Visit note: packaging and assembly machine builder, small clamping and ejecting stations

The customer needs a compact double-rod air cylinder: one rod end comes out while the other goes in, with equal push both ways. They will take about 5,000 a year. Price matters, but they have had trouble with the cheapest cylinders, so aim for the middle of the market.

What it must do:
- Stroke 10 mm, +1/0.
- Working push 50 N in either direction at 5 bar. Supply goes up to 10 bar, proof pressure is 15 bar. For setting up, it must still move at 1 bar.
- Carry 0.6 kg on one rod end, with the cylinder lying level, and run it into the end of stroke at up to 500 mm/s. There is no room for outside shock absorbers.
- The rod may turn freely. It need not hold position without air.

What it must fit:
- A space 35 x 35 mm across, switch fixings included but not the switches or air fittings, and 85 mm along the axis with the rod's travel at both ends.
- Mass below 150 g, because some ride on a moving arm.
- Two ISO 4762 M3 screws, parallel to the axis and 28 mm apart, put in from either end, heads below the end face.
- Two M5 air fittings with 4 mm studs, both on the same side.
- M4 screws into both rod ends, needing 8 mm of full thread. Their fitters use ordinary spanners.
- Their own 24 V magnetic switches, set anywhere along the body. The switch lug is 3 to 3.8 mm thick and takes an M2.5 screw. We supply the fixings, and these must not get lost in transit.

Surroundings: indoors, dry, filtered air with no oil in it. Valves, throttles and wiring are theirs.

# The design

**Push, blow and bore**

The push comes first. I want the 50 N to be no more than two thirds of the thrust at 5 bar, so that friction and back pressure have their share. That asks for 75 N, or 150 mm² of working area on both sides of the piston.

The rod end needs an M4 thread and spanner flats. On a 6 mm rod, flats would leave almost nothing around the thread. An 8 mm rod with flats 6 mm across leaves 1 mm outside the thread's major diameter. With a 16 mm bore the area is π/4 × (16² − 8²) = 150.8 mm², which gives 75 N at 5 bar and 151 N at 10 bar. A 12 mm bore gives only 42 N even with a 6 mm rod. A 20 mm bore collides with the mounting screws: they sit 14 mm from the axis, and their 6.5 mm counterbores reach in to 10.75 mm. A retaining-ring groove for a 22 mm seat would reach out to 11.5 mm. So the bore is 16 mm.

The worst load is the blow at the stop. The 0.6 kg at 500 mm/s brings 0.5 × 0.6 × 0.5² = 0.075 J, and the moving parts add about 0.003 J. Air cushions would need a sleeve and a pocket, say 8 mm at each end. My layout sweeps 78.4 mm along the axis, so cushions would bring it to 94.4 mm, over the 85 allowed. I use a urethane bumper at each end instead, 2 mm thick. If the pad gives 0.35 mm, the peak force is 2 × 0.078 / 0.00035 = 450 N. That is an estimate that leaves out the air's push, and I carry it through the rod joint.

**The corner given to the switches**

The body is a square of 29 mm across flats, rounded to 38 mm over the corners. The two M3 holes take one diagonal. The switches need a slot with captive nuts along the full length. A rail standing on a flat, with a slot 4 mm deep and the same M2.5 x 8 screws, puts the parked screw heads 24.2 mm from the axis and makes the section 38.7 mm. I cut away a free corner instead and stand the rail in the notch at 45 degrees, its top 16.8 mm from the axis. The section then measures 31.7 mm over screw heads and label. The price is that two flats lose half their width, so an unbolted cylinder leans on its screw heads.

The slot has a 3.2 mm mouth over a room of 5.7 x 2.5 mm, in which a 5 mm square nut cannot turn. Without a switch, the screw's tip bears on the slot's floor and jams the nut under the lips, so nothing gets lost. A 3 mm lug lifts the tip only 0.1 mm clear, which the screw's length tolerance of about 0.3 mm can use up, so the slot must be made deeper. With a 3.8 mm lug the screw still just reaches the nut's far face.

At 5,000 a year, about 230 m of section, an extrusion die should pay for itself, which its quote must confirm, and gives the rail and slot without milling. The body is 6063-T6. In steel its roughly 24 cm³ would weigh 190 g alone. It is sawn, ported, bored, honed and hard anodised. The ports come before the finish bore, so that the bore tool removes the burrs of the air holes. Away from the ports, the thinnest wall under pressure is 2.5 mm, under the notch: at 15 bar the hoop stress is 1.5 × 8 / 2.5 = 4.8 MPa. Behind the ring groove only 1 mm remains, but that lies outside the gasket.

**Closing the ends**

Screwed-on covers want metal in the corners, and only one corner is free. So each end has a turned collar, held by a DIN 472 ring in a groove 19 mm in diameter. The collar's 15.94 mm spigot centres it in the bore. Its 17.7 mm flange lies in an 18 mm seat with 0.2 mm of end play, so the ring always snaps in, and air pressure pushes the collar against the ring. The seat also lets the gasket and the piston seal pass the ring groove without touching it. They then meet a 20-degree ramp into the bore.

The collar is also the rod's bearing: anodised 6061-T6, without a bush, which saves a piece and some length. A short nose through the ring lengthens it, to about 4.2 mm of land beside the seal groove. With 6 N at the extended tip, 21.4 mm beyond the collar's middle, and 35.6 mm between collars, the nearer collar carries 6 × 57 / 35.6 = 9.6 N. That is 9.6 / (8 × 4.2) = 0.29 MPa. Each 10 mm that the load's centre lies beyond the tip adds 1.7 N. The pressure is low, but wear on the anodised layer needs a life test.

**A rod in two halves**

A single rod through the piston would need rings to hold the piston and an O-ring inside it. There are only 1.5 mm between an 8 mm rod and the 11 mm root of the piston seal's groove. I split the rod. Rod A steps down to a 4.97 mm spigot that carries a spacer and the piston, pilots 2 mm into rod B and ends in an M4 stud. Both are stainless 303, turned from cold-drawn bar and ground.

Tightened to 1.8 N m, the joint clamps with about 1.8 / (0.25 × 0.004) = 1800 N. On the 8.78 mm² of an M4 thread that is 205 MPa, and torsion brings it to roughly 300 MPa, against 400 MPa proof stress. After settling I expect about 1000 N to remain, above the 450 N blow, even with the air's 151 N at 10 bar added. Thread locker secures the joint, and in the piston's bore and on its faces it also seals one chamber from the other.

The spacer has a step that carries a bonded neodymium ring magnet. The step is 0.2 mm longer than the magnet, so the clamp load passes it by. I estimate 4 mT at a switch on the rail.

Piston and spacer are 15.7 mm in diameter and stay 0.15 mm clear of the bore. The collars do the guiding, and only the narrow seal touches the bore. Each has a 12 mm boss, 1.2 mm high, that lands on the bumper and leaves a ring-shaped space where the air enters. Four shallow vents across the bumper let air in under the boss. That matters at 1 bar, where the whole area gives only 15 N.

**Air**

Both M5 ports are on one flat, 10 mm from the ends. Four millimetres of full thread, the tap's lead and room below it make the hole 6 mm deep and leave a floor of 0.5 mm above the bore. The floor ends 0.2 mm inboard of the gasket's middle, so chamber air presses on both sides. A 1 mm hole, offset 1.4 mm toward the middle, leads into the chamber. At 500 mm/s the air in it moves at 150.8 × 0.5 / 0.785 = 96 m/s, well below the speed of sound. There are no wires.

**Putting it together**

Spacer, magnet and the piston with its seal go on rod A, rod B is screwed on, and the locker cures. Each collar gets its rod seal, bumper and gasket. One collar and ring go in, then the greased rod group from the other end, then the second collar and ring. After a leak and stroke test come nuts, screws and label. For service the rings come out with pliers and the seals can be changed. The rod joint stays closed.

**Against the customer's list**

- Push of 50 N at 5 bar: met, 75 N both ways, less an estimated 3 to 8 N of friction.
- Stroke 10 mm, +1/0: 10.4 mm between untouched bumpers. To be tested at 10 bar, where the pads give a little.
- 0.6 kg at 500 mm/s: to be tested, above all the bumpers' life. The blow also goes through the collar into the ring groove, with (450 + 151) / 29 = 21 MPa at 10 bar.
- 10 bar, 15 bar proof: met by calculation for the tube wall, for the ring groove with 226 N / 29 mm² = 8 MPa, and for the port floor, even with air on one side only, with 0.75 × 1.5 × 2.1² / 0.5² = 20 MPa, against a proof stress of about 170 MPa for 6063-T6. Leaks are to be tested.
- Moving at 1 bar: to be tested.
- 35 x 35 mm: met, 31.7 mm with the screws parked and 32.3 mm with a 3.8 mm switch lug. 85 mm along the axis: met, 78.4 mm.
- 150 g: met, estimated at 110 g.
- M3 screws, M5 fittings and M4 rod ends: met. The 3 mm screw heads lie in counterbores 3.5 mm deep at both ends, and the full threads are 4 mm and 8 mm long. Spanners: met. Ordinary 6 mm spanners can be about 5 mm thick, and flats 3.5 mm long would not take those, so the flats are 6 mm long. The rods are 68 mm long together with the piston and spacer, so even a rod end that is fully in stands (68 − 46 − 10.4) / 2 = 5.8 mm out of the body, and the spanner fits between body and load.
- Switches: the fixings are not yet met for a 3 mm lug, until the slot is deeper; the field is to be tested.
- Air without oil: greased at assembly, seal life to be tested.
- Price: not costed. Die, parts and assembly must be priced at 5,000 a year and set against mid-market cylinders before release.

Trade-offs I accept: bearings without bushes; a thin port floor; a locker that is also the only seal between piston and rod; and a load that must be screwed on with the same rod's flats held, or the torque goes through the M4 joint. The last two stay open: the locker's seal must be checked for leaks after the life test, and the label must tell fitters which flats to hold.

design.py (build123d, millimetres) builds the pieces and their assembly, and ends with product, the parts list, where each made piece names the folder of its shop programs. Its other words: bodies: what moves as one, the first standing still; joins: how the copies of a body hold; joints: a tree, each at 0 in the pose drawn; flexible: thin and springy; stops: copies that meet at the end of a range; order: each copy with the way it comes from, and how far; show: about six seconds of the product at work; stands: false if it is held, hung or bolted down; mounted: what a wall, door or bench holds; carries: the load of its use; yearly: how many are made in a year; spec: the ratings, loads, sizes and flows of such a product; drives: what moves each axis; tools: tool points with their payload.

FILE: design.py
"""Compact double-rod air cylinder: 16 mm bore, 10 mm stroke, magnet piston, rubber bumpers, switch rail.

Every round piece is built about its own z, which is the cylinder's axis for all but the switch screws and their washers.
"""
import math

from build123d import *


# Ratings
BORE = 16
ROD = 8
STROKE = 10  # +1.0 / 0
TRAVEL = STROKE + 0.4  # between the bumpers, so that no tolerance leaves the stroke short
RATED_BAR, MOST_BAR, PROOF_BAR = 5, 10, 15
TOP_SPEED = 500  # mm/s
PAYLOAD_KG = 0.6
WORKING_PUSH = 50  # N, two thirds of the thrust at the rated pressure

# Threads, ISO 261 coarse: diameter, pitch, tap drill
M4, M4_PITCH, M4_DRILL = 4, 0.7, 3.3
M5, M5_PITCH, M5_DRILL = 5, 0.8, 4.2
DRILL_POINT = 140
TAP_LEAD, PORT_TAP_LEAD = 1.5, 1  # pitches of a bottoming tap's chamfer, which lie beyond the full thread
TAP_ROOM = 1.5  # pitches of drilled hole under a tap's tip
THREAD_MOUTH = 0.2  # countersink beyond the major diameter
LEAD_IN = 0.3  # chamfer on what is put into something, and on what takes it
EDGE_BREAK = 0.15
SEAL_RAMP = 20  # degrees, on edges that a seal passes

# Body
BODY_L = 46
BODY_FLATS = 29
BODY_ROUND = 38  # over the corners
PROFILE_R = 0.4  # all corners of the extrusion
RAIL_ANGLE = 225  # the rail takes the place of one corner
NOTCH_FLOOR = 10.5  # from the axis; flat between the body's edge and the rail
RAIL_TOP = 16.8  # from the axis
RAIL_W = 9
SLOT_MOUTH = 3.2
SLOT_W, SLOT_H = 5.7, 2.5  # room for the switch nuts
SLOT_LIP = 1.5
SLOT_FLOOR = RAIL_TOP - SLOT_LIP - SLOT_H
MOUNT_PITCH = 28  # two holes on the other diagonal
MOUNT_ANGLE = RAIL_ANGLE - 90
MOUNT_D = 3.5
MOUNT_CBORE_D, MOUNT_CBORE_H = 6.5, 3.5  # for ISO 4762 M3 screws from either end
SEAT_D, SEAT_DEPTH = 18, 5.4  # for the collar's flange
BORE_RAMP = 0.5  # radial, behind the seat
RING_LAND = LEAD_IN + 1.5  # end face to ring groove: DIN 472 asks 1.5 of full bore
RING_T = 1
RING_GROOVE_D, RING_GROOVE_W = 19, 1.1  # DIN 472 for an 18 mm bore
PORT_FROM_END = 10  # two M5 x 0.8 ports in the rear face
PORT_THREAD_L = 4  # full thread, for the whole of an M5 fitting's 4 mm stud
PORT_TAP_L = PORT_THREAD_L + PORT_TAP_LEAD * M5_PITCH
PORT_DEPTH = PORT_TAP_L + TAP_ROOM * M5_PITCH  # the 0.5 floor has the chamber's air on both sides, and lies beyond the piston seal's travel
ORIFICE_D, ORIFICE_OFFSET = 1, 1.4  # from the port's floor into the chamber
PORT_Z = BODY_L / 2 - PORT_FROM_END
ORIFICE_Z = PORT_Z - ORIFICE_OFFSET

# Piston and spacer
PISTON_L = SPACER_L = 7
PISTON_D = BORE - 0.3  # the collars guide the rod, and only the seal touches the bore
BOSS_D, BOSS_H = 12, 1.2  # lands on the bumper and keeps the orifice open
PISTON_GROOVE_D, PISTON_GROOVE_W = 11, 2.3
PISTON_GROOVE_Z = (PISTON_L - BOSS_H) / 2
SPIGOT = 5  # H7 in piston, spacer and rod B
MAGNET_D, MAGNET_BORE, MAGNET_T = 15.5, 10, 3.5  # about 4 mT at a switch on the rail
MAGNET_SEAT_D, MAGNET_SEAT_L = MAGNET_BORE - 0.2, MAGNET_T + 0.2  # the clamp load passes the magnet by
STACK_L = PISTON_L + SPACER_L
STOP_DEPTH = (BODY_L - STACK_L - TRAVEL) / 2  # end face to the bumper's face

# Bumper
BUMPER_D, BUMPER_BORE, BUMPER_T = 13, 9.2, 2  # 95 Shore A; it bulges into its bore
BUMPER_FLANGE_T = 1
BUMPER_PAD_D = 12
BUMPER_PROUD = 0.2  # above the collar's face
BUMPER_DRAFT = 3
VENTS, VENT_W, VENT_H = 4, 1, 0.2  # let the air in under the piston's boss

# Collar; z = 0 is the face that bears on the retaining ring
COLLAR_AT = RING_LAND + RING_T  # below the body's end face; the air holds it against the ring
COLLAR_PLAY = 0.2  # toward its seat, so that the ring always snaps in
COLLAR_L = STOP_DEPTH - BUMPER_PROUD - COLLAR_AT
COLLAR_D = BORE - 0.06  # centres in the bore
FLANGE_D, FLANGE_T = SEAT_D - 0.3, SEAT_DEPTH - COLLAR_AT - COLLAR_PLAY  # only a stop: its rim stays clear of the seat
NOSE_D, NOSE_L = 9.2, 1.2  # inside the 9.4 that the closed ring's lugs leave
COLLAR_RAMP = 0.25  # radial, for the gasket and the bore
SEAL_GROOVE_D, SEAL_GROOVE_W, SEAL_GROOVE_Z = 11.5, 2.5, 1
GASKET_GROOVE_D, GASKET_GROOVE_W, GASKET_GROOVE_Z = 14.5, 1.4, 4.2  # 23% squeeze on a 1 mm cord
RECESS_Z = COLLAR_L + BUMPER_PROUD - BUMPER_T
RECESS_D = BUMPER_PAD_D + 0.2
UNDERCUT_D, UNDERCUT_W = BUMPER_D + 0.1, BUMPER_FLANGE_T + 0.1

# Rods, of cold-drawn bar (400 MPa proof stress); z = 0 is the shoulder that clamps the piston stack
ROD_D = ROD - 0.03  # f8, runs in the collars' H7 bores
ROD_IN = 6  # a tip's projection at the end of the nominal stroke; leaves room for a spanner
ROD_L = (BODY_L + STROKE + 2 * ROD_IN - STACK_L) / 2
TIP_CHAMFER_L = 0.8
TIP_RAMP = 30  # degrees, of the tip's chamfer and behind the flats
FLATS_AF, FLATS_L = 6, 6  # ordinary spanners are up to about 5 thick
TIP_THREAD_L = 8  # full thread, M4 x 0.7
TIP_TAP_L = TIP_THREAD_L + TAP_LEAD * M4_PITCH
TIP_DRILL_L = TIP_TAP_L + TAP_ROOM * M4_PITCH
SPIGOT_D = SPIGOT - 0.03
PILOT_L = 2  # of the spigot, inside rod B
SPIGOT_L = STACK_L + PILOT_L
STUD_L = 7.5  # M4 x 0.7, beyond the pilot
STUD_CONE = (SPIGOT_D - M4) / 2  # 45 degrees, from the pilot down to the stud
STUD_PLAIN_L = 1.6  # cone and plain shank; the thread runs out here, with no groove to weaken the stud
STUD_CHAMFER = 0.5
SOCKET_L = PILOT_L + STUD_PLAIN_L + M4_PITCH  # keeps rod B's thread off the stud's run-out
SOCKET_THREAD_L = PILOT_L + STUD_L + 0.3  # full thread, from the shoulder
SOCKET_TAP_L = SOCKET_THREAD_L + TAP_LEAD * M4_PITCH
SOCKET_DRILL_L = SOCKET_TAP_L + TAP_ROOM * M4_PITCH

# Label
LABEL_L, LABEL_W, LABEL_R, LABEL_T = 26, 16, 1.5, 0.1

# Bought parts
RING_LUG, RING_BACK, RING_HOLE, RING_GAP = 4.1, 2.2, 2, 4.6  # DIN 472 18 x 1, as fitted
GASKET_BORE, GASKET_CORD = 14, 1  # as sold
ROD_SEAL_H, ROD_SEAL_LIP, ROD_SEAL_PRELOAD = 2.2, 0.4, 0.15  # lips drawn free; fitting squeezes them 14%
PISTON_SEAL_D, PISTON_SEAL_W, PISTON_SEAL_WEB = 16.7, 2, 1.3  # drawn free; the bore squeezes it 12%
PISTON_SEAL_FOOT, PISTON_SEAL_RIBS = 0.7, 8
SCREW_D, SCREW_PITCH, SCREW_L = 2.5, 0.45, 8  # pan head to JIS B 1111, with two captive washers
SCREW_NECK_D, SCREW_NECK_L = 2.15, 2.2  # the thread is rolled after the washers are on
HEAD_D, HEAD_H, HEAD_R = 4.5, 1.7, 1
CROSS_L, CROSS_W, CROSS_DEPTH = 2.4, 0.5, 1.2
LOCK_D, LOCK_T, LOCK_FREE, LOCK_SPLIT = 4.8, 0.6, 1.4, 15  # spring washer, not pressed flat
WASHER_D, WASHER_BORE, WASHER_T = 7.5, 2.3, 0.5
NUT_AF, NUT_T = 5, 1.6  # DIN 562

ROD_SHIFT = -2.5  # from mid-stroke
ROD_TURN = 27
SCREWS_AT = (-13.5, 14.5)  # set by hand along the rail
LOCK_TURN = 250  # of the spring washers' splits
LEAN = 5.5  # unbolted, it lies on one edge and on the two screw heads

LOW = (Align.CENTER, Align.CENTER, Align.MIN)
CORNER = (Align.MIN, Align.MIN)
OUTWARD = (Align.MIN, Align.CENTER)


def tan(degrees):
    return math.tan(math.radians(degrees))


def tapped_hole(d, drill, tap_l, drill_l, point=DRILL_POINT, mouth=THREAD_MOUTH):
    """The room of a blind tapped hole that runs down from z = 0."""
    countersink = [(d / 2, -mouth)] if mouth else []
    with BuildPart() as hole:
        with BuildSketch(Plane.XZ):
            Polygon((0, 0), (0, -drill_l - drill / 2 * tan(90 - point / 2)), (drill / 2, -drill_l), (drill / 2, -tap_l),
                    (d / 2, -tap_l), *countersink, (d / 2 + mouth, 0), align=None)
        revolve(axis=Axis.Z)
    return hole.part


def corners(sketch, *points):
    """The vertices of a half section at these (diameter, z)."""
    return [sketch.vertices().sort_by_distance((d / 2, z))[0] for d, z in points]


def body_section():
    """Outline of the extrusion: a square with round corners, one of them cut away for the T-slotted rail."""
    with BuildSketch() as section:
        Circle(BODY_ROUND / 2)
        Rectangle(BODY_FLATS, BODY_FLATS, mode=Mode.INTERSECT)
        with PolarLocations(NOTCH_FLOOR, 1, RAIL_ANGLE):
            Rectangle(BODY_ROUND, BODY_ROUND, align=OUTWARD, mode=Mode.SUBTRACT)
            Rectangle(RAIL_TOP - NOTCH_FLOOR, RAIL_W, align=OUTWARD)
        with PolarLocations(SLOT_FLOOR, 1, RAIL_ANGLE):
            Rectangle(SLOT_H, SLOT_W, align=OUTWARD, mode=Mode.SUBTRACT)
            Rectangle(RAIL_TOP, SLOT_MOUTH, align=OUTWARD, mode=Mode.SUBTRACT)
        fillet(section.vertices(), PROFILE_R)
    return section.sketch


def make_body():
    end, seat = BODY_L / 2, BODY_L / 2 - SEAT_DEPTH
    with BuildPart() as body:
        extrude(body_section(), amount=end, both=True)
        # bore, with a seal ramp, a collar seat and a ring groove at each end
        with BuildSketch(Plane.XZ):
            Polygon((0, 0), (BORE / 2, 0), (BORE / 2, seat - BORE_RAMP / tan(SEAL_RAMP)), (BORE / 2 + BORE_RAMP, seat), (SEAT_D / 2, seat),
                    (SEAT_D / 2, end - LEAD_IN), (SEAT_D / 2 + LEAD_IN, end), (0, end), align=None)
            with Locations((0, end - RING_LAND - RING_GROOVE_W)):
                Rectangle(RING_GROOVE_D / 2, RING_GROOVE_W, align=CORNER)
            mirror(about=Plane.XZ)
        revolve(axis=Axis.Z, mode=Mode.SUBTRACT)
        # mounting holes, counterbored at both ends
        for face in (Plane.XY.offset(end), Plane(origin=(0, 0, -end), x_dir=(0, 1, 0), z_dir=(0, 0, -1))):
            with Locations(face), PolarLocations(MOUNT_PITCH / 2, 2, MOUNT_ANGLE):
                CounterBoreHole(MOUNT_D / 2, MOUNT_CBORE_D / 2, MOUNT_CBORE_H, depth=end)
                CounterSinkHole(MOUNT_CBORE_D / 2, MOUNT_CBORE_D / 2 + EDGE_BREAK, depth=MOUNT_CBORE_H / 2, counter_sink_angle=90)
        # ports and their orifices
        rear = Plane.YZ.offset(BODY_FLATS / 2)
        port = tapped_hole(M5, M5_DRILL, PORT_TAP_L, PORT_DEPTH, point=180)
        with Locations(rear), GridLocations(0, 2 * PORT_Z, 1, 2):
            add(port, mode=Mode.SUBTRACT)
        with Locations(rear), GridLocations(0, 2 * ORIFICE_Z, 1, 2):
            Hole(ORIFICE_D / 2, depth=BODY_FLATS / 2)
    return body.part


def make_collar():
    with BuildPart() as collar:
        with BuildSketch(Plane.XZ) as half:
            Polygon((ROD / 2, -NOSE_L), (NOSE_D / 2, -NOSE_L), (NOSE_D / 2, 0), (FLANGE_D / 2, 0), (FLANGE_D / 2, FLANGE_T), (COLLAR_D / 2, FLANGE_T),
                    (COLLAR_D / 2, COLLAR_L - COLLAR_RAMP / tan(SEAL_RAMP)), (COLLAR_D / 2 - COLLAR_RAMP, COLLAR_L), (ROD / 2, COLLAR_L), align=None)
            with Locations((0, SEAL_GROOVE_Z)):  # rod seal
                Rectangle(SEAL_GROOVE_D / 2, SEAL_GROOVE_W, align=CORNER, mode=Mode.SUBTRACT)
            with Locations((GASKET_GROOVE_D / 2, GASKET_GROOVE_Z)):  # tube gasket
                Rectangle(GASKET_CORD, GASKET_GROOVE_W, align=CORNER, mode=Mode.SUBTRACT)
            with Locations((0, RECESS_Z)):  # bumper, and the undercut for its flange
                Rectangle(RECESS_D / 2, BUMPER_T, align=CORNER, mode=Mode.SUBTRACT)
                Rectangle(UNDERCUT_D / 2, UNDERCUT_W, align=CORNER, mode=Mode.SUBTRACT)
            chamfer(corners(half, (ROD, RECESS_Z), (RECESS_D, COLLAR_L)), LEAD_IN)
            chamfer(corners(half, (ROD, -NOSE_L), (NOSE_D, -NOSE_L), (FLANGE_D, 0), (FLANGE_D, FLANGE_T)), EDGE_BREAK)
        revolve(axis=Axis.Z)
    return collar.part


def make_bumper():
    flange_lean, pad_lean = BUMPER_FLANGE_T * tan(BUMPER_DRAFT), (BUMPER_T - BUMPER_FLANGE_T) * tan(BUMPER_DRAFT)
    with BuildPart() as bumper:
        with BuildSketch(Plane.XZ):
            Polygon((BUMPER_BORE / 2 + BUMPER_T * tan(BUMPER_DRAFT), 0), (BUMPER_D / 2 - LEAD_IN, 0), (BUMPER_D / 2 - flange_lean, LEAD_IN), (BUMPER_D / 2, BUMPER_FLANGE_T),
                    (BUMPER_PAD_D / 2, BUMPER_FLANGE_T), (BUMPER_PAD_D / 2 - pad_lean, BUMPER_T), (BUMPER_BORE / 2, BUMPER_T), align=None)
        revolve(axis=Axis.Z)
        with BuildSketch(Plane.XY.offset(BUMPER_T)):
            with PolarLocations(0, VENTS):
                Rectangle(BUMPER_D / 2, VENT_W, align=OUTWARD)
        extrude(amount=-VENT_H, mode=Mode.SUBTRACT)
    return bumper.part


def make_piston():
    """z = 0 lies against the spacer."""
    rim = PISTON_L - BOSS_H
    with BuildPart() as piston:
        with BuildSketch(Plane.XZ) as half:
            Polygon((SPIGOT / 2, 0), (PISTON_D / 2, 0), (PISTON_D / 2, rim), (BOSS_D / 2, rim), (BOSS_D / 2, PISTON_L), (SPIGOT / 2, PISTON_L), align=None)
            with Locations((PISTON_GROOVE_D / 2, PISTON_GROOVE_Z)):
                Rectangle(BORE / 2, PISTON_GROOVE_W, align=OUTWARD, mode=Mode.SUBTRACT)
            chamfer(corners(half, (SPIGOT, 0), (SPIGOT, PISTON_L), (PISTON_D, 0), (PISTON_D, rim), (BOSS_D, PISTON_L)), LEAD_IN)
        revolve(axis=Axis.Z)
    return piston.part


def make_spacer():
    """z = 0 lies against the piston."""
    rim = SPACER_L - BOSS_H
    with BuildPart() as spacer:
        with BuildSketch(Plane.XZ) as half:
            Polygon((SPIGOT / 2, 0), (MAGNET_SEAT_D / 2, 0), (MAGNET_SEAT_D / 2, MAGNET_SEAT_L), (PISTON_D / 2, MAGNET_SEAT_L), (PISTON_D / 2, rim),
                    (BOSS_D / 2, rim), (BOSS_D / 2, SPACER_L), (SPIGOT / 2, SPACER_L), align=None)
            chamfer(corners(half, (SPIGOT, 0), (SPIGOT, SPACER_L), (MAGNET_SEAT_D, 0), (PISTON_D, MAGNET_SEAT_L), (PISTON_D, rim), (BOSS_D, SPACER_L)), LEAD_IN)
        revolve(axis=Axis.Z)
    return spacer.part


def rod_shank():
    """What both rods share: the ground shank, and the tip with its chamfer, wrench flats and M4 thread."""
    root, out = ROD_L - FLATS_L, ROD / 2 + 1
    thread = tapped_hole(M4, M4_DRILL, TIP_TAP_L, TIP_DRILL_L)
    with BuildPart() as shank:
        with BuildSketch(Plane.XZ) as half:
            Polygon((0, 0), (ROD_D / 2, 0), (ROD_D / 2, ROD_L - TIP_CHAMFER_L), (ROD_D / 2 - TIP_CHAMFER_L * tan(TIP_RAMP), ROD_L), (0, ROD_L), align=None)
            chamfer(corners(half, (ROD_D, 0)), EDGE_BREAK)
        revolve(axis=Axis.Z)
        with BuildSketch(Plane.XZ):
            Polygon((FLATS_AF / 2, ROD_L), (FLATS_AF / 2, root), (out, root - (out - FLATS_AF / 2) / tan(TIP_RAMP)), (out, ROD_L), align=None)
            mirror(about=Plane.YZ)
        extrude(amount=ROD / 2, both=True, mode=Mode.SUBTRACT)
        with Locations((0, 0, ROD_L)):
            add(thread, mode=Mode.SUBTRACT)
    return shank.part


def make_rod_a():
    """Its spigot carries spacer and piston, pilots in rod B and ends in an M4 stud."""
    end = -SPIGOT_L - STUD_L
    shank = rod_shank()
    with BuildPart() as rod:
        add(shank)
        with BuildSketch(Plane.XZ) as half:
            Polygon((0, 0), (0, end), (M4 / 2, end), (M4 / 2, -SPIGOT_L - STUD_CONE), (SPIGOT_D / 2, -SPIGOT_L), (SPIGOT_D / 2, 0), align=None)
            chamfer(corners(half, (M4, end)), STUD_CHAMFER)
        revolve(axis=Axis.Z)
    return rod.part


def make_rod_b():
    """Its socket takes rod A's pilot and stud."""
    shank = rod_shank()
    thread = tapped_hole(M4, M4_DRILL, SOCKET_TAP_L - SOCKET_L, SOCKET_DRILL_L - SOCKET_L, mouth=0)
    with BuildPart() as rod:
        add(shank)
        with Locations(Rot(X=180)):
            CounterSinkHole(SPIGOT / 2, SPIGOT / 2 + LEAD_IN, depth=SOCKET_L, counter_sink_angle=90)
            with Locations((0, 0, -SOCKET_L)):
                add(thread, mode=Mode.SUBTRACT)
    return rod.part


def make_label():
    with BuildPart() as label:
        with BuildSketch():
            RectangleRounded(LABEL_L, LABEL_W, LABEL_R)
        extrude(amount=LABEL_T)
    return label.part


def make_magnet():
    with BuildPart() as magnet:
        Cylinder(MAGNET_D / 2, MAGNET_T, align=LOW)
        Hole(MAGNET_BORE / 2)
        chamfer(magnet.edges().filter_by(GeomType.CIRCLE), LEAD_IN)
    return magnet.part


def make_retaining_ring():
    outer = RING_GROOVE_D / 2
    reach, across = outer - RING_LUG + RING_HOLE, RING_GAP / 2 + RING_HOLE  # of the plier holes
    turn = math.asin(across / reach)
    with BuildPart() as ring:
        with BuildSketch() as flat:
            Circle(outer + RING_BACK)
            with Locations((0, -0.2 * RING_BACK)):  # the ring thins toward its lugs
                Circle(outer - 0.8 * RING_BACK, mode=Mode.SUBTRACT)
            with Locations(Rot(Z=math.degrees(turn))), Locations((-RING_GAP / 4, -outer)):
                Rectangle(2 * RING_HOLE + RING_GAP / 2, 2 * RING_LUG)
            mirror(about=Plane.YZ)
            Circle(outer, mode=Mode.INTERSECT)
            Rectangle(RING_GAP, 2 * outer, align=(Align.CENTER, Align.MAX), mode=Mode.SUBTRACT)
            fillet(flat.vertices(), 0.2 * RING_BACK)
            with Locations((0, -reach * math.cos(turn))), GridLocations(2 * across, 0, 2, 1):
                Circle(RING_HOLE / 2, mode=Mode.SUBTRACT)
        extrude(amount=RING_T)
    return ring.part


def make_gasket():
    """Its cord lies midway between the groove's root and the bore, which both squeeze it."""
    with BuildPart() as gasket:
        Torus((GASKET_GROOVE_D + BORE) / 4, GASKET_CORD / 2)
    return gasket.part


def make_rod_seal():
    """U-cup: the heel lies on z = 0, the lips open toward the pressure."""
    inner, outer, fork = ROD / 2, SEAL_GROOVE_D / 2, 0.55 * ROD_SEAL_H
    lip_in, lip_out = inner - ROD_SEAL_PRELOAD, outer + ROD_SEAL_PRELOAD
    with BuildPart() as seal:
        with BuildSketch(Plane.XZ):
            Polygon((inner, 0), (outer, 0), (outer, fork), (lip_out, ROD_SEAL_H), (lip_out - ROD_SEAL_LIP, ROD_SEAL_H), ((inner + outer) / 2, fork),
                    (lip_in + ROD_SEAL_LIP, ROD_SEAL_H), (lip_in, ROD_SEAL_H), (inner, fork), align=None)
        revolve(axis=Axis.Z)
    return seal.part


def make_piston_seal():
    """A foot, a web with a round crown, and ribs between the grease pockets in its sides."""
    root, crown = PISTON_GROOVE_D / 2, (PISTON_SEAL_D - PISTON_SEAL_WEB) / 2
    with BuildPart() as seal:
        with BuildSketch(Plane.XZ):
            with Locations((root, 0)):
                Rectangle(PISTON_SEAL_FOOT, PISTON_SEAL_W, align=OUTWARD)
                Rectangle(crown - root, PISTON_SEAL_WEB, align=OUTWARD)
            with Locations((crown, 0)):
                Circle(PISTON_SEAL_WEB / 2)
        revolve(axis=Axis.Z)
        with BuildSketch():
            with PolarLocations(root + PISTON_SEAL_FOOT / 2, PISTON_SEAL_RIBS):
                Rectangle(crown - root - PISTON_SEAL_FOOT, PISTON_SEAL_FOOT, align=OUTWARD)
        extrude(amount=PISTON_SEAL_W / 2, both=True)
    return seal.part


def make_switch_screw():
    with BuildPart() as screw:
        with BuildSketch(Plane.XZ) as half:
            Polygon((0, -SCREW_L), (SCREW_D / 2, -SCREW_L), (SCREW_D / 2, -SCREW_NECK_L - LEAD_IN), (SCREW_NECK_D / 2, -SCREW_NECK_L),
                    (SCREW_NECK_D / 2, 0), (HEAD_D / 2, 0), (HEAD_D / 2, HEAD_H), (0, HEAD_H), align=None)
            fillet(corners(half, (HEAD_D, HEAD_H)), HEAD_R)
            chamfer(corners(half, (SCREW_D, -SCREW_L)), LEAD_IN)
        revolve(axis=Axis.Z)
        for plane in (Plane.XZ, Plane.YZ):  # cross recess
            with BuildSketch(plane):
                Polygon((-CROSS_L / 2, HEAD_H), (-CROSS_W, HEAD_H - CROSS_DEPTH), (CROSS_W, HEAD_H - CROSS_DEPTH), (CROSS_L / 2, HEAD_H), align=None)
            extrude(amount=CROSS_W / 2, both=True, mode=Mode.SUBTRACT)
    return screw.part


def make_spring_washer():
    radius, rise = (LOCK_D + WASHER_BORE) / 4, LOCK_FREE - LOCK_T
    with BuildPart() as washer:
        with BuildLine():
            Helix(rise * 360 / (360 - LOCK_SPLIT), rise, radius, center=(0, 0, LOCK_T / 2))
        with BuildSketch(Plane.XZ), Locations((radius, LOCK_T / 2)):
            Rectangle((LOCK_D - WASHER_BORE) / 2, LOCK_T)
        sweep(is_frenet=True)
    return washer.part


def make_plain_washer():
    with BuildPart() as washer:
        Cylinder(WASHER_D / 2, WASHER_T, align=LOW)
        Hole(WASHER_BORE / 2)
    return washer.part


def make_square_nut():
    with BuildPart() as nut:
        Box(NUT_AF, NUT_AF, NUT_T, align=LOW)
        chamfer(nut.edges().filter_by(Axis.Z), LEAD_IN)
        Hole(SCREW_D / 2)
    return nut.part


# Places. In BODY, z runs along the bore, x through the ports and y through the label.
HEEL = math.sqrt(BODY_ROUND**2 - BODY_FLATS**2) / 2
AXIS_HEIGHT = BODY_FLATS / 2 * math.cos(math.radians(LEAN)) + HEEL * math.sin(math.radians(LEAN))
BODY = Pos(0, 0, AXIS_HEIGHT) * Rot(X=-LEAN) * Plane.YZ.location
FLIP = Rot(Y=180)
ENDS = [BODY * turn * Pos(0, 0, COLLAR_AT - BODY_L / 2) for turn in (Rot(), FLIP)]  # left and right collar, z inward
MOVING = BODY * Pos(0, 0, ROD_SHIFT) * Rot(Z=ROD_TURN)
RAIL = BODY * Rot(Z=RAIL_ANGLE) * Rot(Y=90)  # z out of the slot
SWITCHES = [RAIL * Pos(-along, 0, 0) for along in SCREWS_AT]
# With no switch fitted, a screw is parked: its tip bears on the slot's floor and jams the nut under the lips.
# A switch's lug, 3 to 3.8 thick, lifts the tip clear and is clamped between washer and rail.
HEAD_AT = SLOT_FLOOR + SCREW_L
LABEL = BODY * Plane(origin=(0, BODY_FLATS / 2, 0), x_dir=(0, 0, 1), z_dir=(0, 1, 0)).location

if __name__ == "__main__":
    collar, ring, bumper, gasket, rod_seal = make_collar(), make_retaining_ring(), make_bumper(), make_gasket(), make_rod_seal()
    screw, lock, washer, nut = make_switch_screw(), make_spring_washer(), make_plain_washer(), make_square_nut()
    assembly = Compound(children=[
        BODY * make_body(),  # Body-1
        *[end * collar for end in ENDS],  # Collar
        *[end * Pos(0, 0, -RING_T) * ring for end in ENDS],  # Retaining ring
        *[end * Pos(0, 0, RECESS_Z) * bumper for end in ENDS],  # Bumper
        *[end * Pos(0, 0, GASKET_GROOVE_Z + GASKET_GROOVE_W / 2) * gasket for end in ENDS],  # Tube gasket
        *[end * Pos(0, 0, SEAL_GROOVE_Z) * rod_seal for end in ENDS],  # Rod seal
        MOVING * FLIP * Pos(0, 0, SPACER_L) * make_rod_a(),  # Rod A-1
        MOVING * FLIP * make_spacer(),  # Spacer-1
        MOVING * FLIP * make_magnet(),  # Magnet-1
        MOVING * make_piston(),  # Piston-1
        MOVING * Pos(0, 0, PISTON_GROOVE_Z) * make_piston_seal(),  # Piston seal-1
        MOVING * Pos(0, 0, PISTON_L) * make_rod_b(),  # Rod B-1
        *[place * Pos(0, 0, RAIL_TOP - SLOT_LIP - NUT_T) * nut for place in SWITCHES],  # Square nut
        *[place * Pos(0, 0, HEAD_AT) * screw for place in SWITCHES],  # Switch screw
        *[place * Pos(0, 0, HEAD_AT - LOCK_FREE) * Rot(Z=LOCK_TURN) * lock for place in SWITCHES],  # Spring washer
        *[place * Pos(0, 0, HEAD_AT - LOCK_FREE - WASHER_T) * washer for place in SWITCHES],  # Plain washer
        LABEL * make_label(),  # Label-1
    ])


def point(place, x=0, y=0, z=0):
    return [round(v, 3) for v in (place * Pos(x, y, z)).position]


def normal(place):
    return [round(v, 5) for v in place.z_axis.direction]


def thread(male, d, pitch, start, end):
    return {"male": male, "d": d, "pitch": pitch, "from": [0, 0, start], "to": [0, 0, end]}


def collar_group(n, way):
    return {"group": f"collar {n}", "steps": [
        {"put": [f"Collar-{n}"]},
        {"put": [f"Rod seal-{n}"], "from": [way, 0, 0], "travel": 12},
        {"put": [f"Bumper-{n}"], "from": [way, 0, 0], "travel": 6},
        {"put": [f"Tube gasket-{n}"], "from": [way, 0, 0], "travel": 8}]}


LEFT, RIGHT = [-1, 0, 0], [1, 0, 0]
LEFT_STOP, RIGHT_STOP = -TRAVEL / 2 - ROD_SHIFT, TRAVEL / 2 - ROD_SHIFT
NEWTONS_A_BAR = math.pi / 4 * (BORE**2 - ROD**2) / 10
SEMS_SCREW = "pan head sems screw M2.5x8 with captive spring washer and 7.5 mm plain washer"
LEFT_TIP = point(MOVING, z=-SPACER_L - ROD_L)

product = {
    "name": "Compact double-rod air cylinder, 16 mm bore x 10 mm stroke",
    "yearly": 5000,
    "pieces": {
        "Body": {"folder": "body", "material": "aluminium 6063-T6", "finish": "anodised aluminium"},
        "Collar": {"folder": "collar", "material": "aluminium 6061-T6", "finish": "anodised aluminium"},
        "Rod A": {"folder": "rod_a", "material": "stainless steel 303", "finish": "stainless steel",
                  "threads": [thread(True, M4, M4_PITCH, -SPIGOT_L - STUD_PLAIN_L, -SPIGOT_L - STUD_L), thread(False, M4, M4_PITCH, ROD_L, ROD_L - TIP_THREAD_L)]},
        "Rod B": {"folder": "rod_b", "material": "stainless steel 303", "finish": "stainless steel",
                  "threads": [thread(False, M4, M4_PITCH, SOCKET_L, SOCKET_THREAD_L), thread(False, M4, M4_PITCH, ROD_L, ROD_L - TIP_THREAD_L)]},
        "Piston": {"folder": "piston", "material": "aluminium 6061-T6", "finish": "aluminium"},  # clear chromate
        "Spacer": {"folder": "spacer", "material": "aluminium 6061-T6", "finish": "aluminium"},  # clear chromate
        "Bumper": {"folder": "bumper", "material": "TPU", "finish": "#d9c48a plastic"},
        "Label": {"folder": "label", "material": "PET", "finish": "#a9abb0 plastic"},  # metallised film with its own adhesive
        "Magnet": {"bought": "ring magnet 15.5 x 10 x 3.5, bonded neodymium 0.65 T, epoxy coated, magnetised along", "material": "bonded neodymium",
                   "finish": "dark grey paint", "grams": 2.3},
        "Retaining ring": {"bought": "bore circlip DIN 472 18 x 1, groove 19 x 1.1", "material": "spring steel", "finish": "blackened spring steel", "grams": 0.8, "flexible": True},
        "Tube gasket": {"bought": f"O-ring {GASKET_BORE} x {GASKET_CORD}, NBR 70 Shore A", "material": "rubber NBR", "finish": "black rubber", "grams": 0.05},
        "Rod seal": {"bought": "pneumatic rod seal 8 x 11.5 x 2.2, NBR u-cup, 16 bar", "material": "rubber NBR", "finish": "black rubber", "grams": 0.12},
        "Piston seal": {"bought": "pneumatic piston seal 16 x 11 x 2, NBR, double acting, 16 bar", "material": "rubber NBR", "finish": "black rubber", "grams": 0.22},
        "Switch screw": {"bought": SEMS_SCREW, "material": "steel", "finish": "nickel steel", "grams": 0.45,
                         "threads": [thread(True, SCREW_D, SCREW_PITCH, -SCREW_NECK_L - LEAD_IN, -SCREW_L)]},
        "Spring washer": {"bought": SEMS_SCREW, "material": "spring steel", "finish": "nickel steel", "grams": 0.06},
        "Plain washer": {"bought": SEMS_SCREW, "material": "steel", "finish": "nickel steel", "grams": 0.16},
        "Square nut": {"bought": "square nut DIN 562 M2.5", "material": "steel", "finish": "nickel steel", "grams": 0.25,
                       "threads": [thread(False, SCREW_D, SCREW_PITCH, 0, NUT_T)]},
    },
    # Rods, spacer, magnet, piston and seal are one link, which the air drives by the whole piston and which is free to turn.
    "bodies": {"body": ["Body-1"], "piston seal": ["Piston seal-1"], "rod": ["Rod A-1", "Spacer-1", "Magnet-1", "Piston-1", "Rod B-1"]},
    "joins": [["Label-1", "Body-1", "glue"], ["Bumper-1", "Collar-1", "snap"], ["Bumper-2", "Collar-2", "snap"],
              # High-strength thread locker, on faces that are degreased and primed with its activator. Tightened by the flats to 1.8 N m,
              # the rods clamp the stack with 1500 to 2000 N; once settled it keeps 1000 N, against 450 N of the payload's blow at a stop
              ["Rod A-1", "Rod B-1", "glue"],
              # The same locker, put on the spigot, in the piston's bore and on both its faces, shuts the way between the chambers
              ["Piston-1", "Rod A-1", "glue"]],
    "joints": [{"name": "stroke", "type": "slide", "on": "body", "moves": "piston seal", "at": point(MOVING), "axis": RIGHT, "range": [LEFT_STOP, RIGHT_STOP]},
               {"name": "spin", "type": "hinge", "on": "piston seal", "moves": "rod", "at": point(MOVING), "axis": RIGHT}],
    "stops": [{"joint": "stroke", "at": LEFT_STOP, "between": ["Spacer-1", "Bumper-1"]},
              {"joint": "stroke", "at": RIGHT_STOP, "between": ["Piston-1", "Bumper-2"]}],
    "drives": [{"joint": "stroke", "by": ["Body-1", "Piston seal-1"], "rated": round(RATED_BAR * NEWTONS_A_BAR), "peak": round(MOST_BAR * NEWTONS_A_BAR), "speed": TOP_SPEED, "brake": False}],
    "tools": [{"on": "Rod A-1", "at": LEFT_TIP, "payload_kg": PAYLOAD_KG}],
    # The locker cures before the rod goes in. Seals, grooves, bore and rods, with their tips and flats, get lithium soap grease for life
    "order": [
        {"group": "piston", "steps": [{"put": ["Piston-1"]}, {"put": ["Piston seal-1"], "from": RIGHT, "travel": 10}]},
        {"group": "rod", "steps": [
            {"put": ["Rod A-1"]},
            {"put": ["Spacer-1"], "from": RIGHT, "travel": 28},
            {"put": ["Magnet-1"], "from": RIGHT, "travel": 24},
            {"put": ["@piston"], "from": RIGHT, "travel": 20},
            {"put": ["Rod B-1"], "from": RIGHT, "travel": 14}]},
        collar_group(1, 1), collar_group(2, -1),
        {"put": ["Body-1"]},
        {"put": ["@collar 1"], "from": LEFT, "travel": 16},
        {"put": ["Retaining ring-1"], "from": LEFT, "travel": 8},
        {"put": ["@rod"], "from": RIGHT, "travel": 62},
        {"put": ["@collar 2"], "from": RIGHT, "travel": 22},
        {"put": ["Retaining ring-2"], "from": RIGHT, "travel": 14},
        {"put": ["Square nut-1"], "from": LEFT, "travel": 16},
        {"put": ["Square nut-2"], "from": RIGHT, "travel": 16},
        *[{"put": [f"Switch screw-{n}", f"Spring washer-{n}", f"Plain washer-{n}"], "from": normal(RAIL), "travel": 10} for n in (1, 2)],
        {"put": ["Label-1"], "from": normal(LABEL), "travel": 10}],
    "show": [{"move": {"stroke": to}, "seconds": 1} for to in (LEFT_STOP, RIGHT_STOP, LEFT_STOP, RIGHT_STOP, LEFT_STOP, 0)],
    "stands": False,
    "mounted": ["Body-1"],  # by the user's two M3 screws through the mounting holes
    "carries": [{"on": ["Rod A-1"], "newtons": round(PAYLOAD_KG * 9.81)}],  # the payload's weight, across the rod
    "spec": {
        "size": [STACK_L + 2 * ROD_L, None, None],
        "mates": [["Body-1", "M5"], ["Body-1", f"PCD {MOUNT_PITCH}"], ["Rod A-1", "M4"], ["Rod B-1", "M4"]],
        "work": [{"drive": "stroke", "by": "fluid", "out": "stroke", "travel": STROKE, "newtons": WORKING_PUSH, "rated": round(RATED_BAR * NEWTONS_A_BAR)}],
        "loads": [{"in": "Body-1", "bar": PROOF_BAR}, {"joint": "stroke", "newtons": round(MOST_BAR * NEWTONS_A_BAR)}],
        "flows": [{"of": "air", "bar": MOST_BAR, "in": point(BODY, x=BODY_FLATS / 2 - 1, z=side * PORT_Z),
                   "out": point(BODY, x=(BORE + BOSS_D) / 4, z=side * ORIFICE_Z), "bore": ORIFICE_D} for side in (-1, 1)],
        "grams": 110,
    },
}
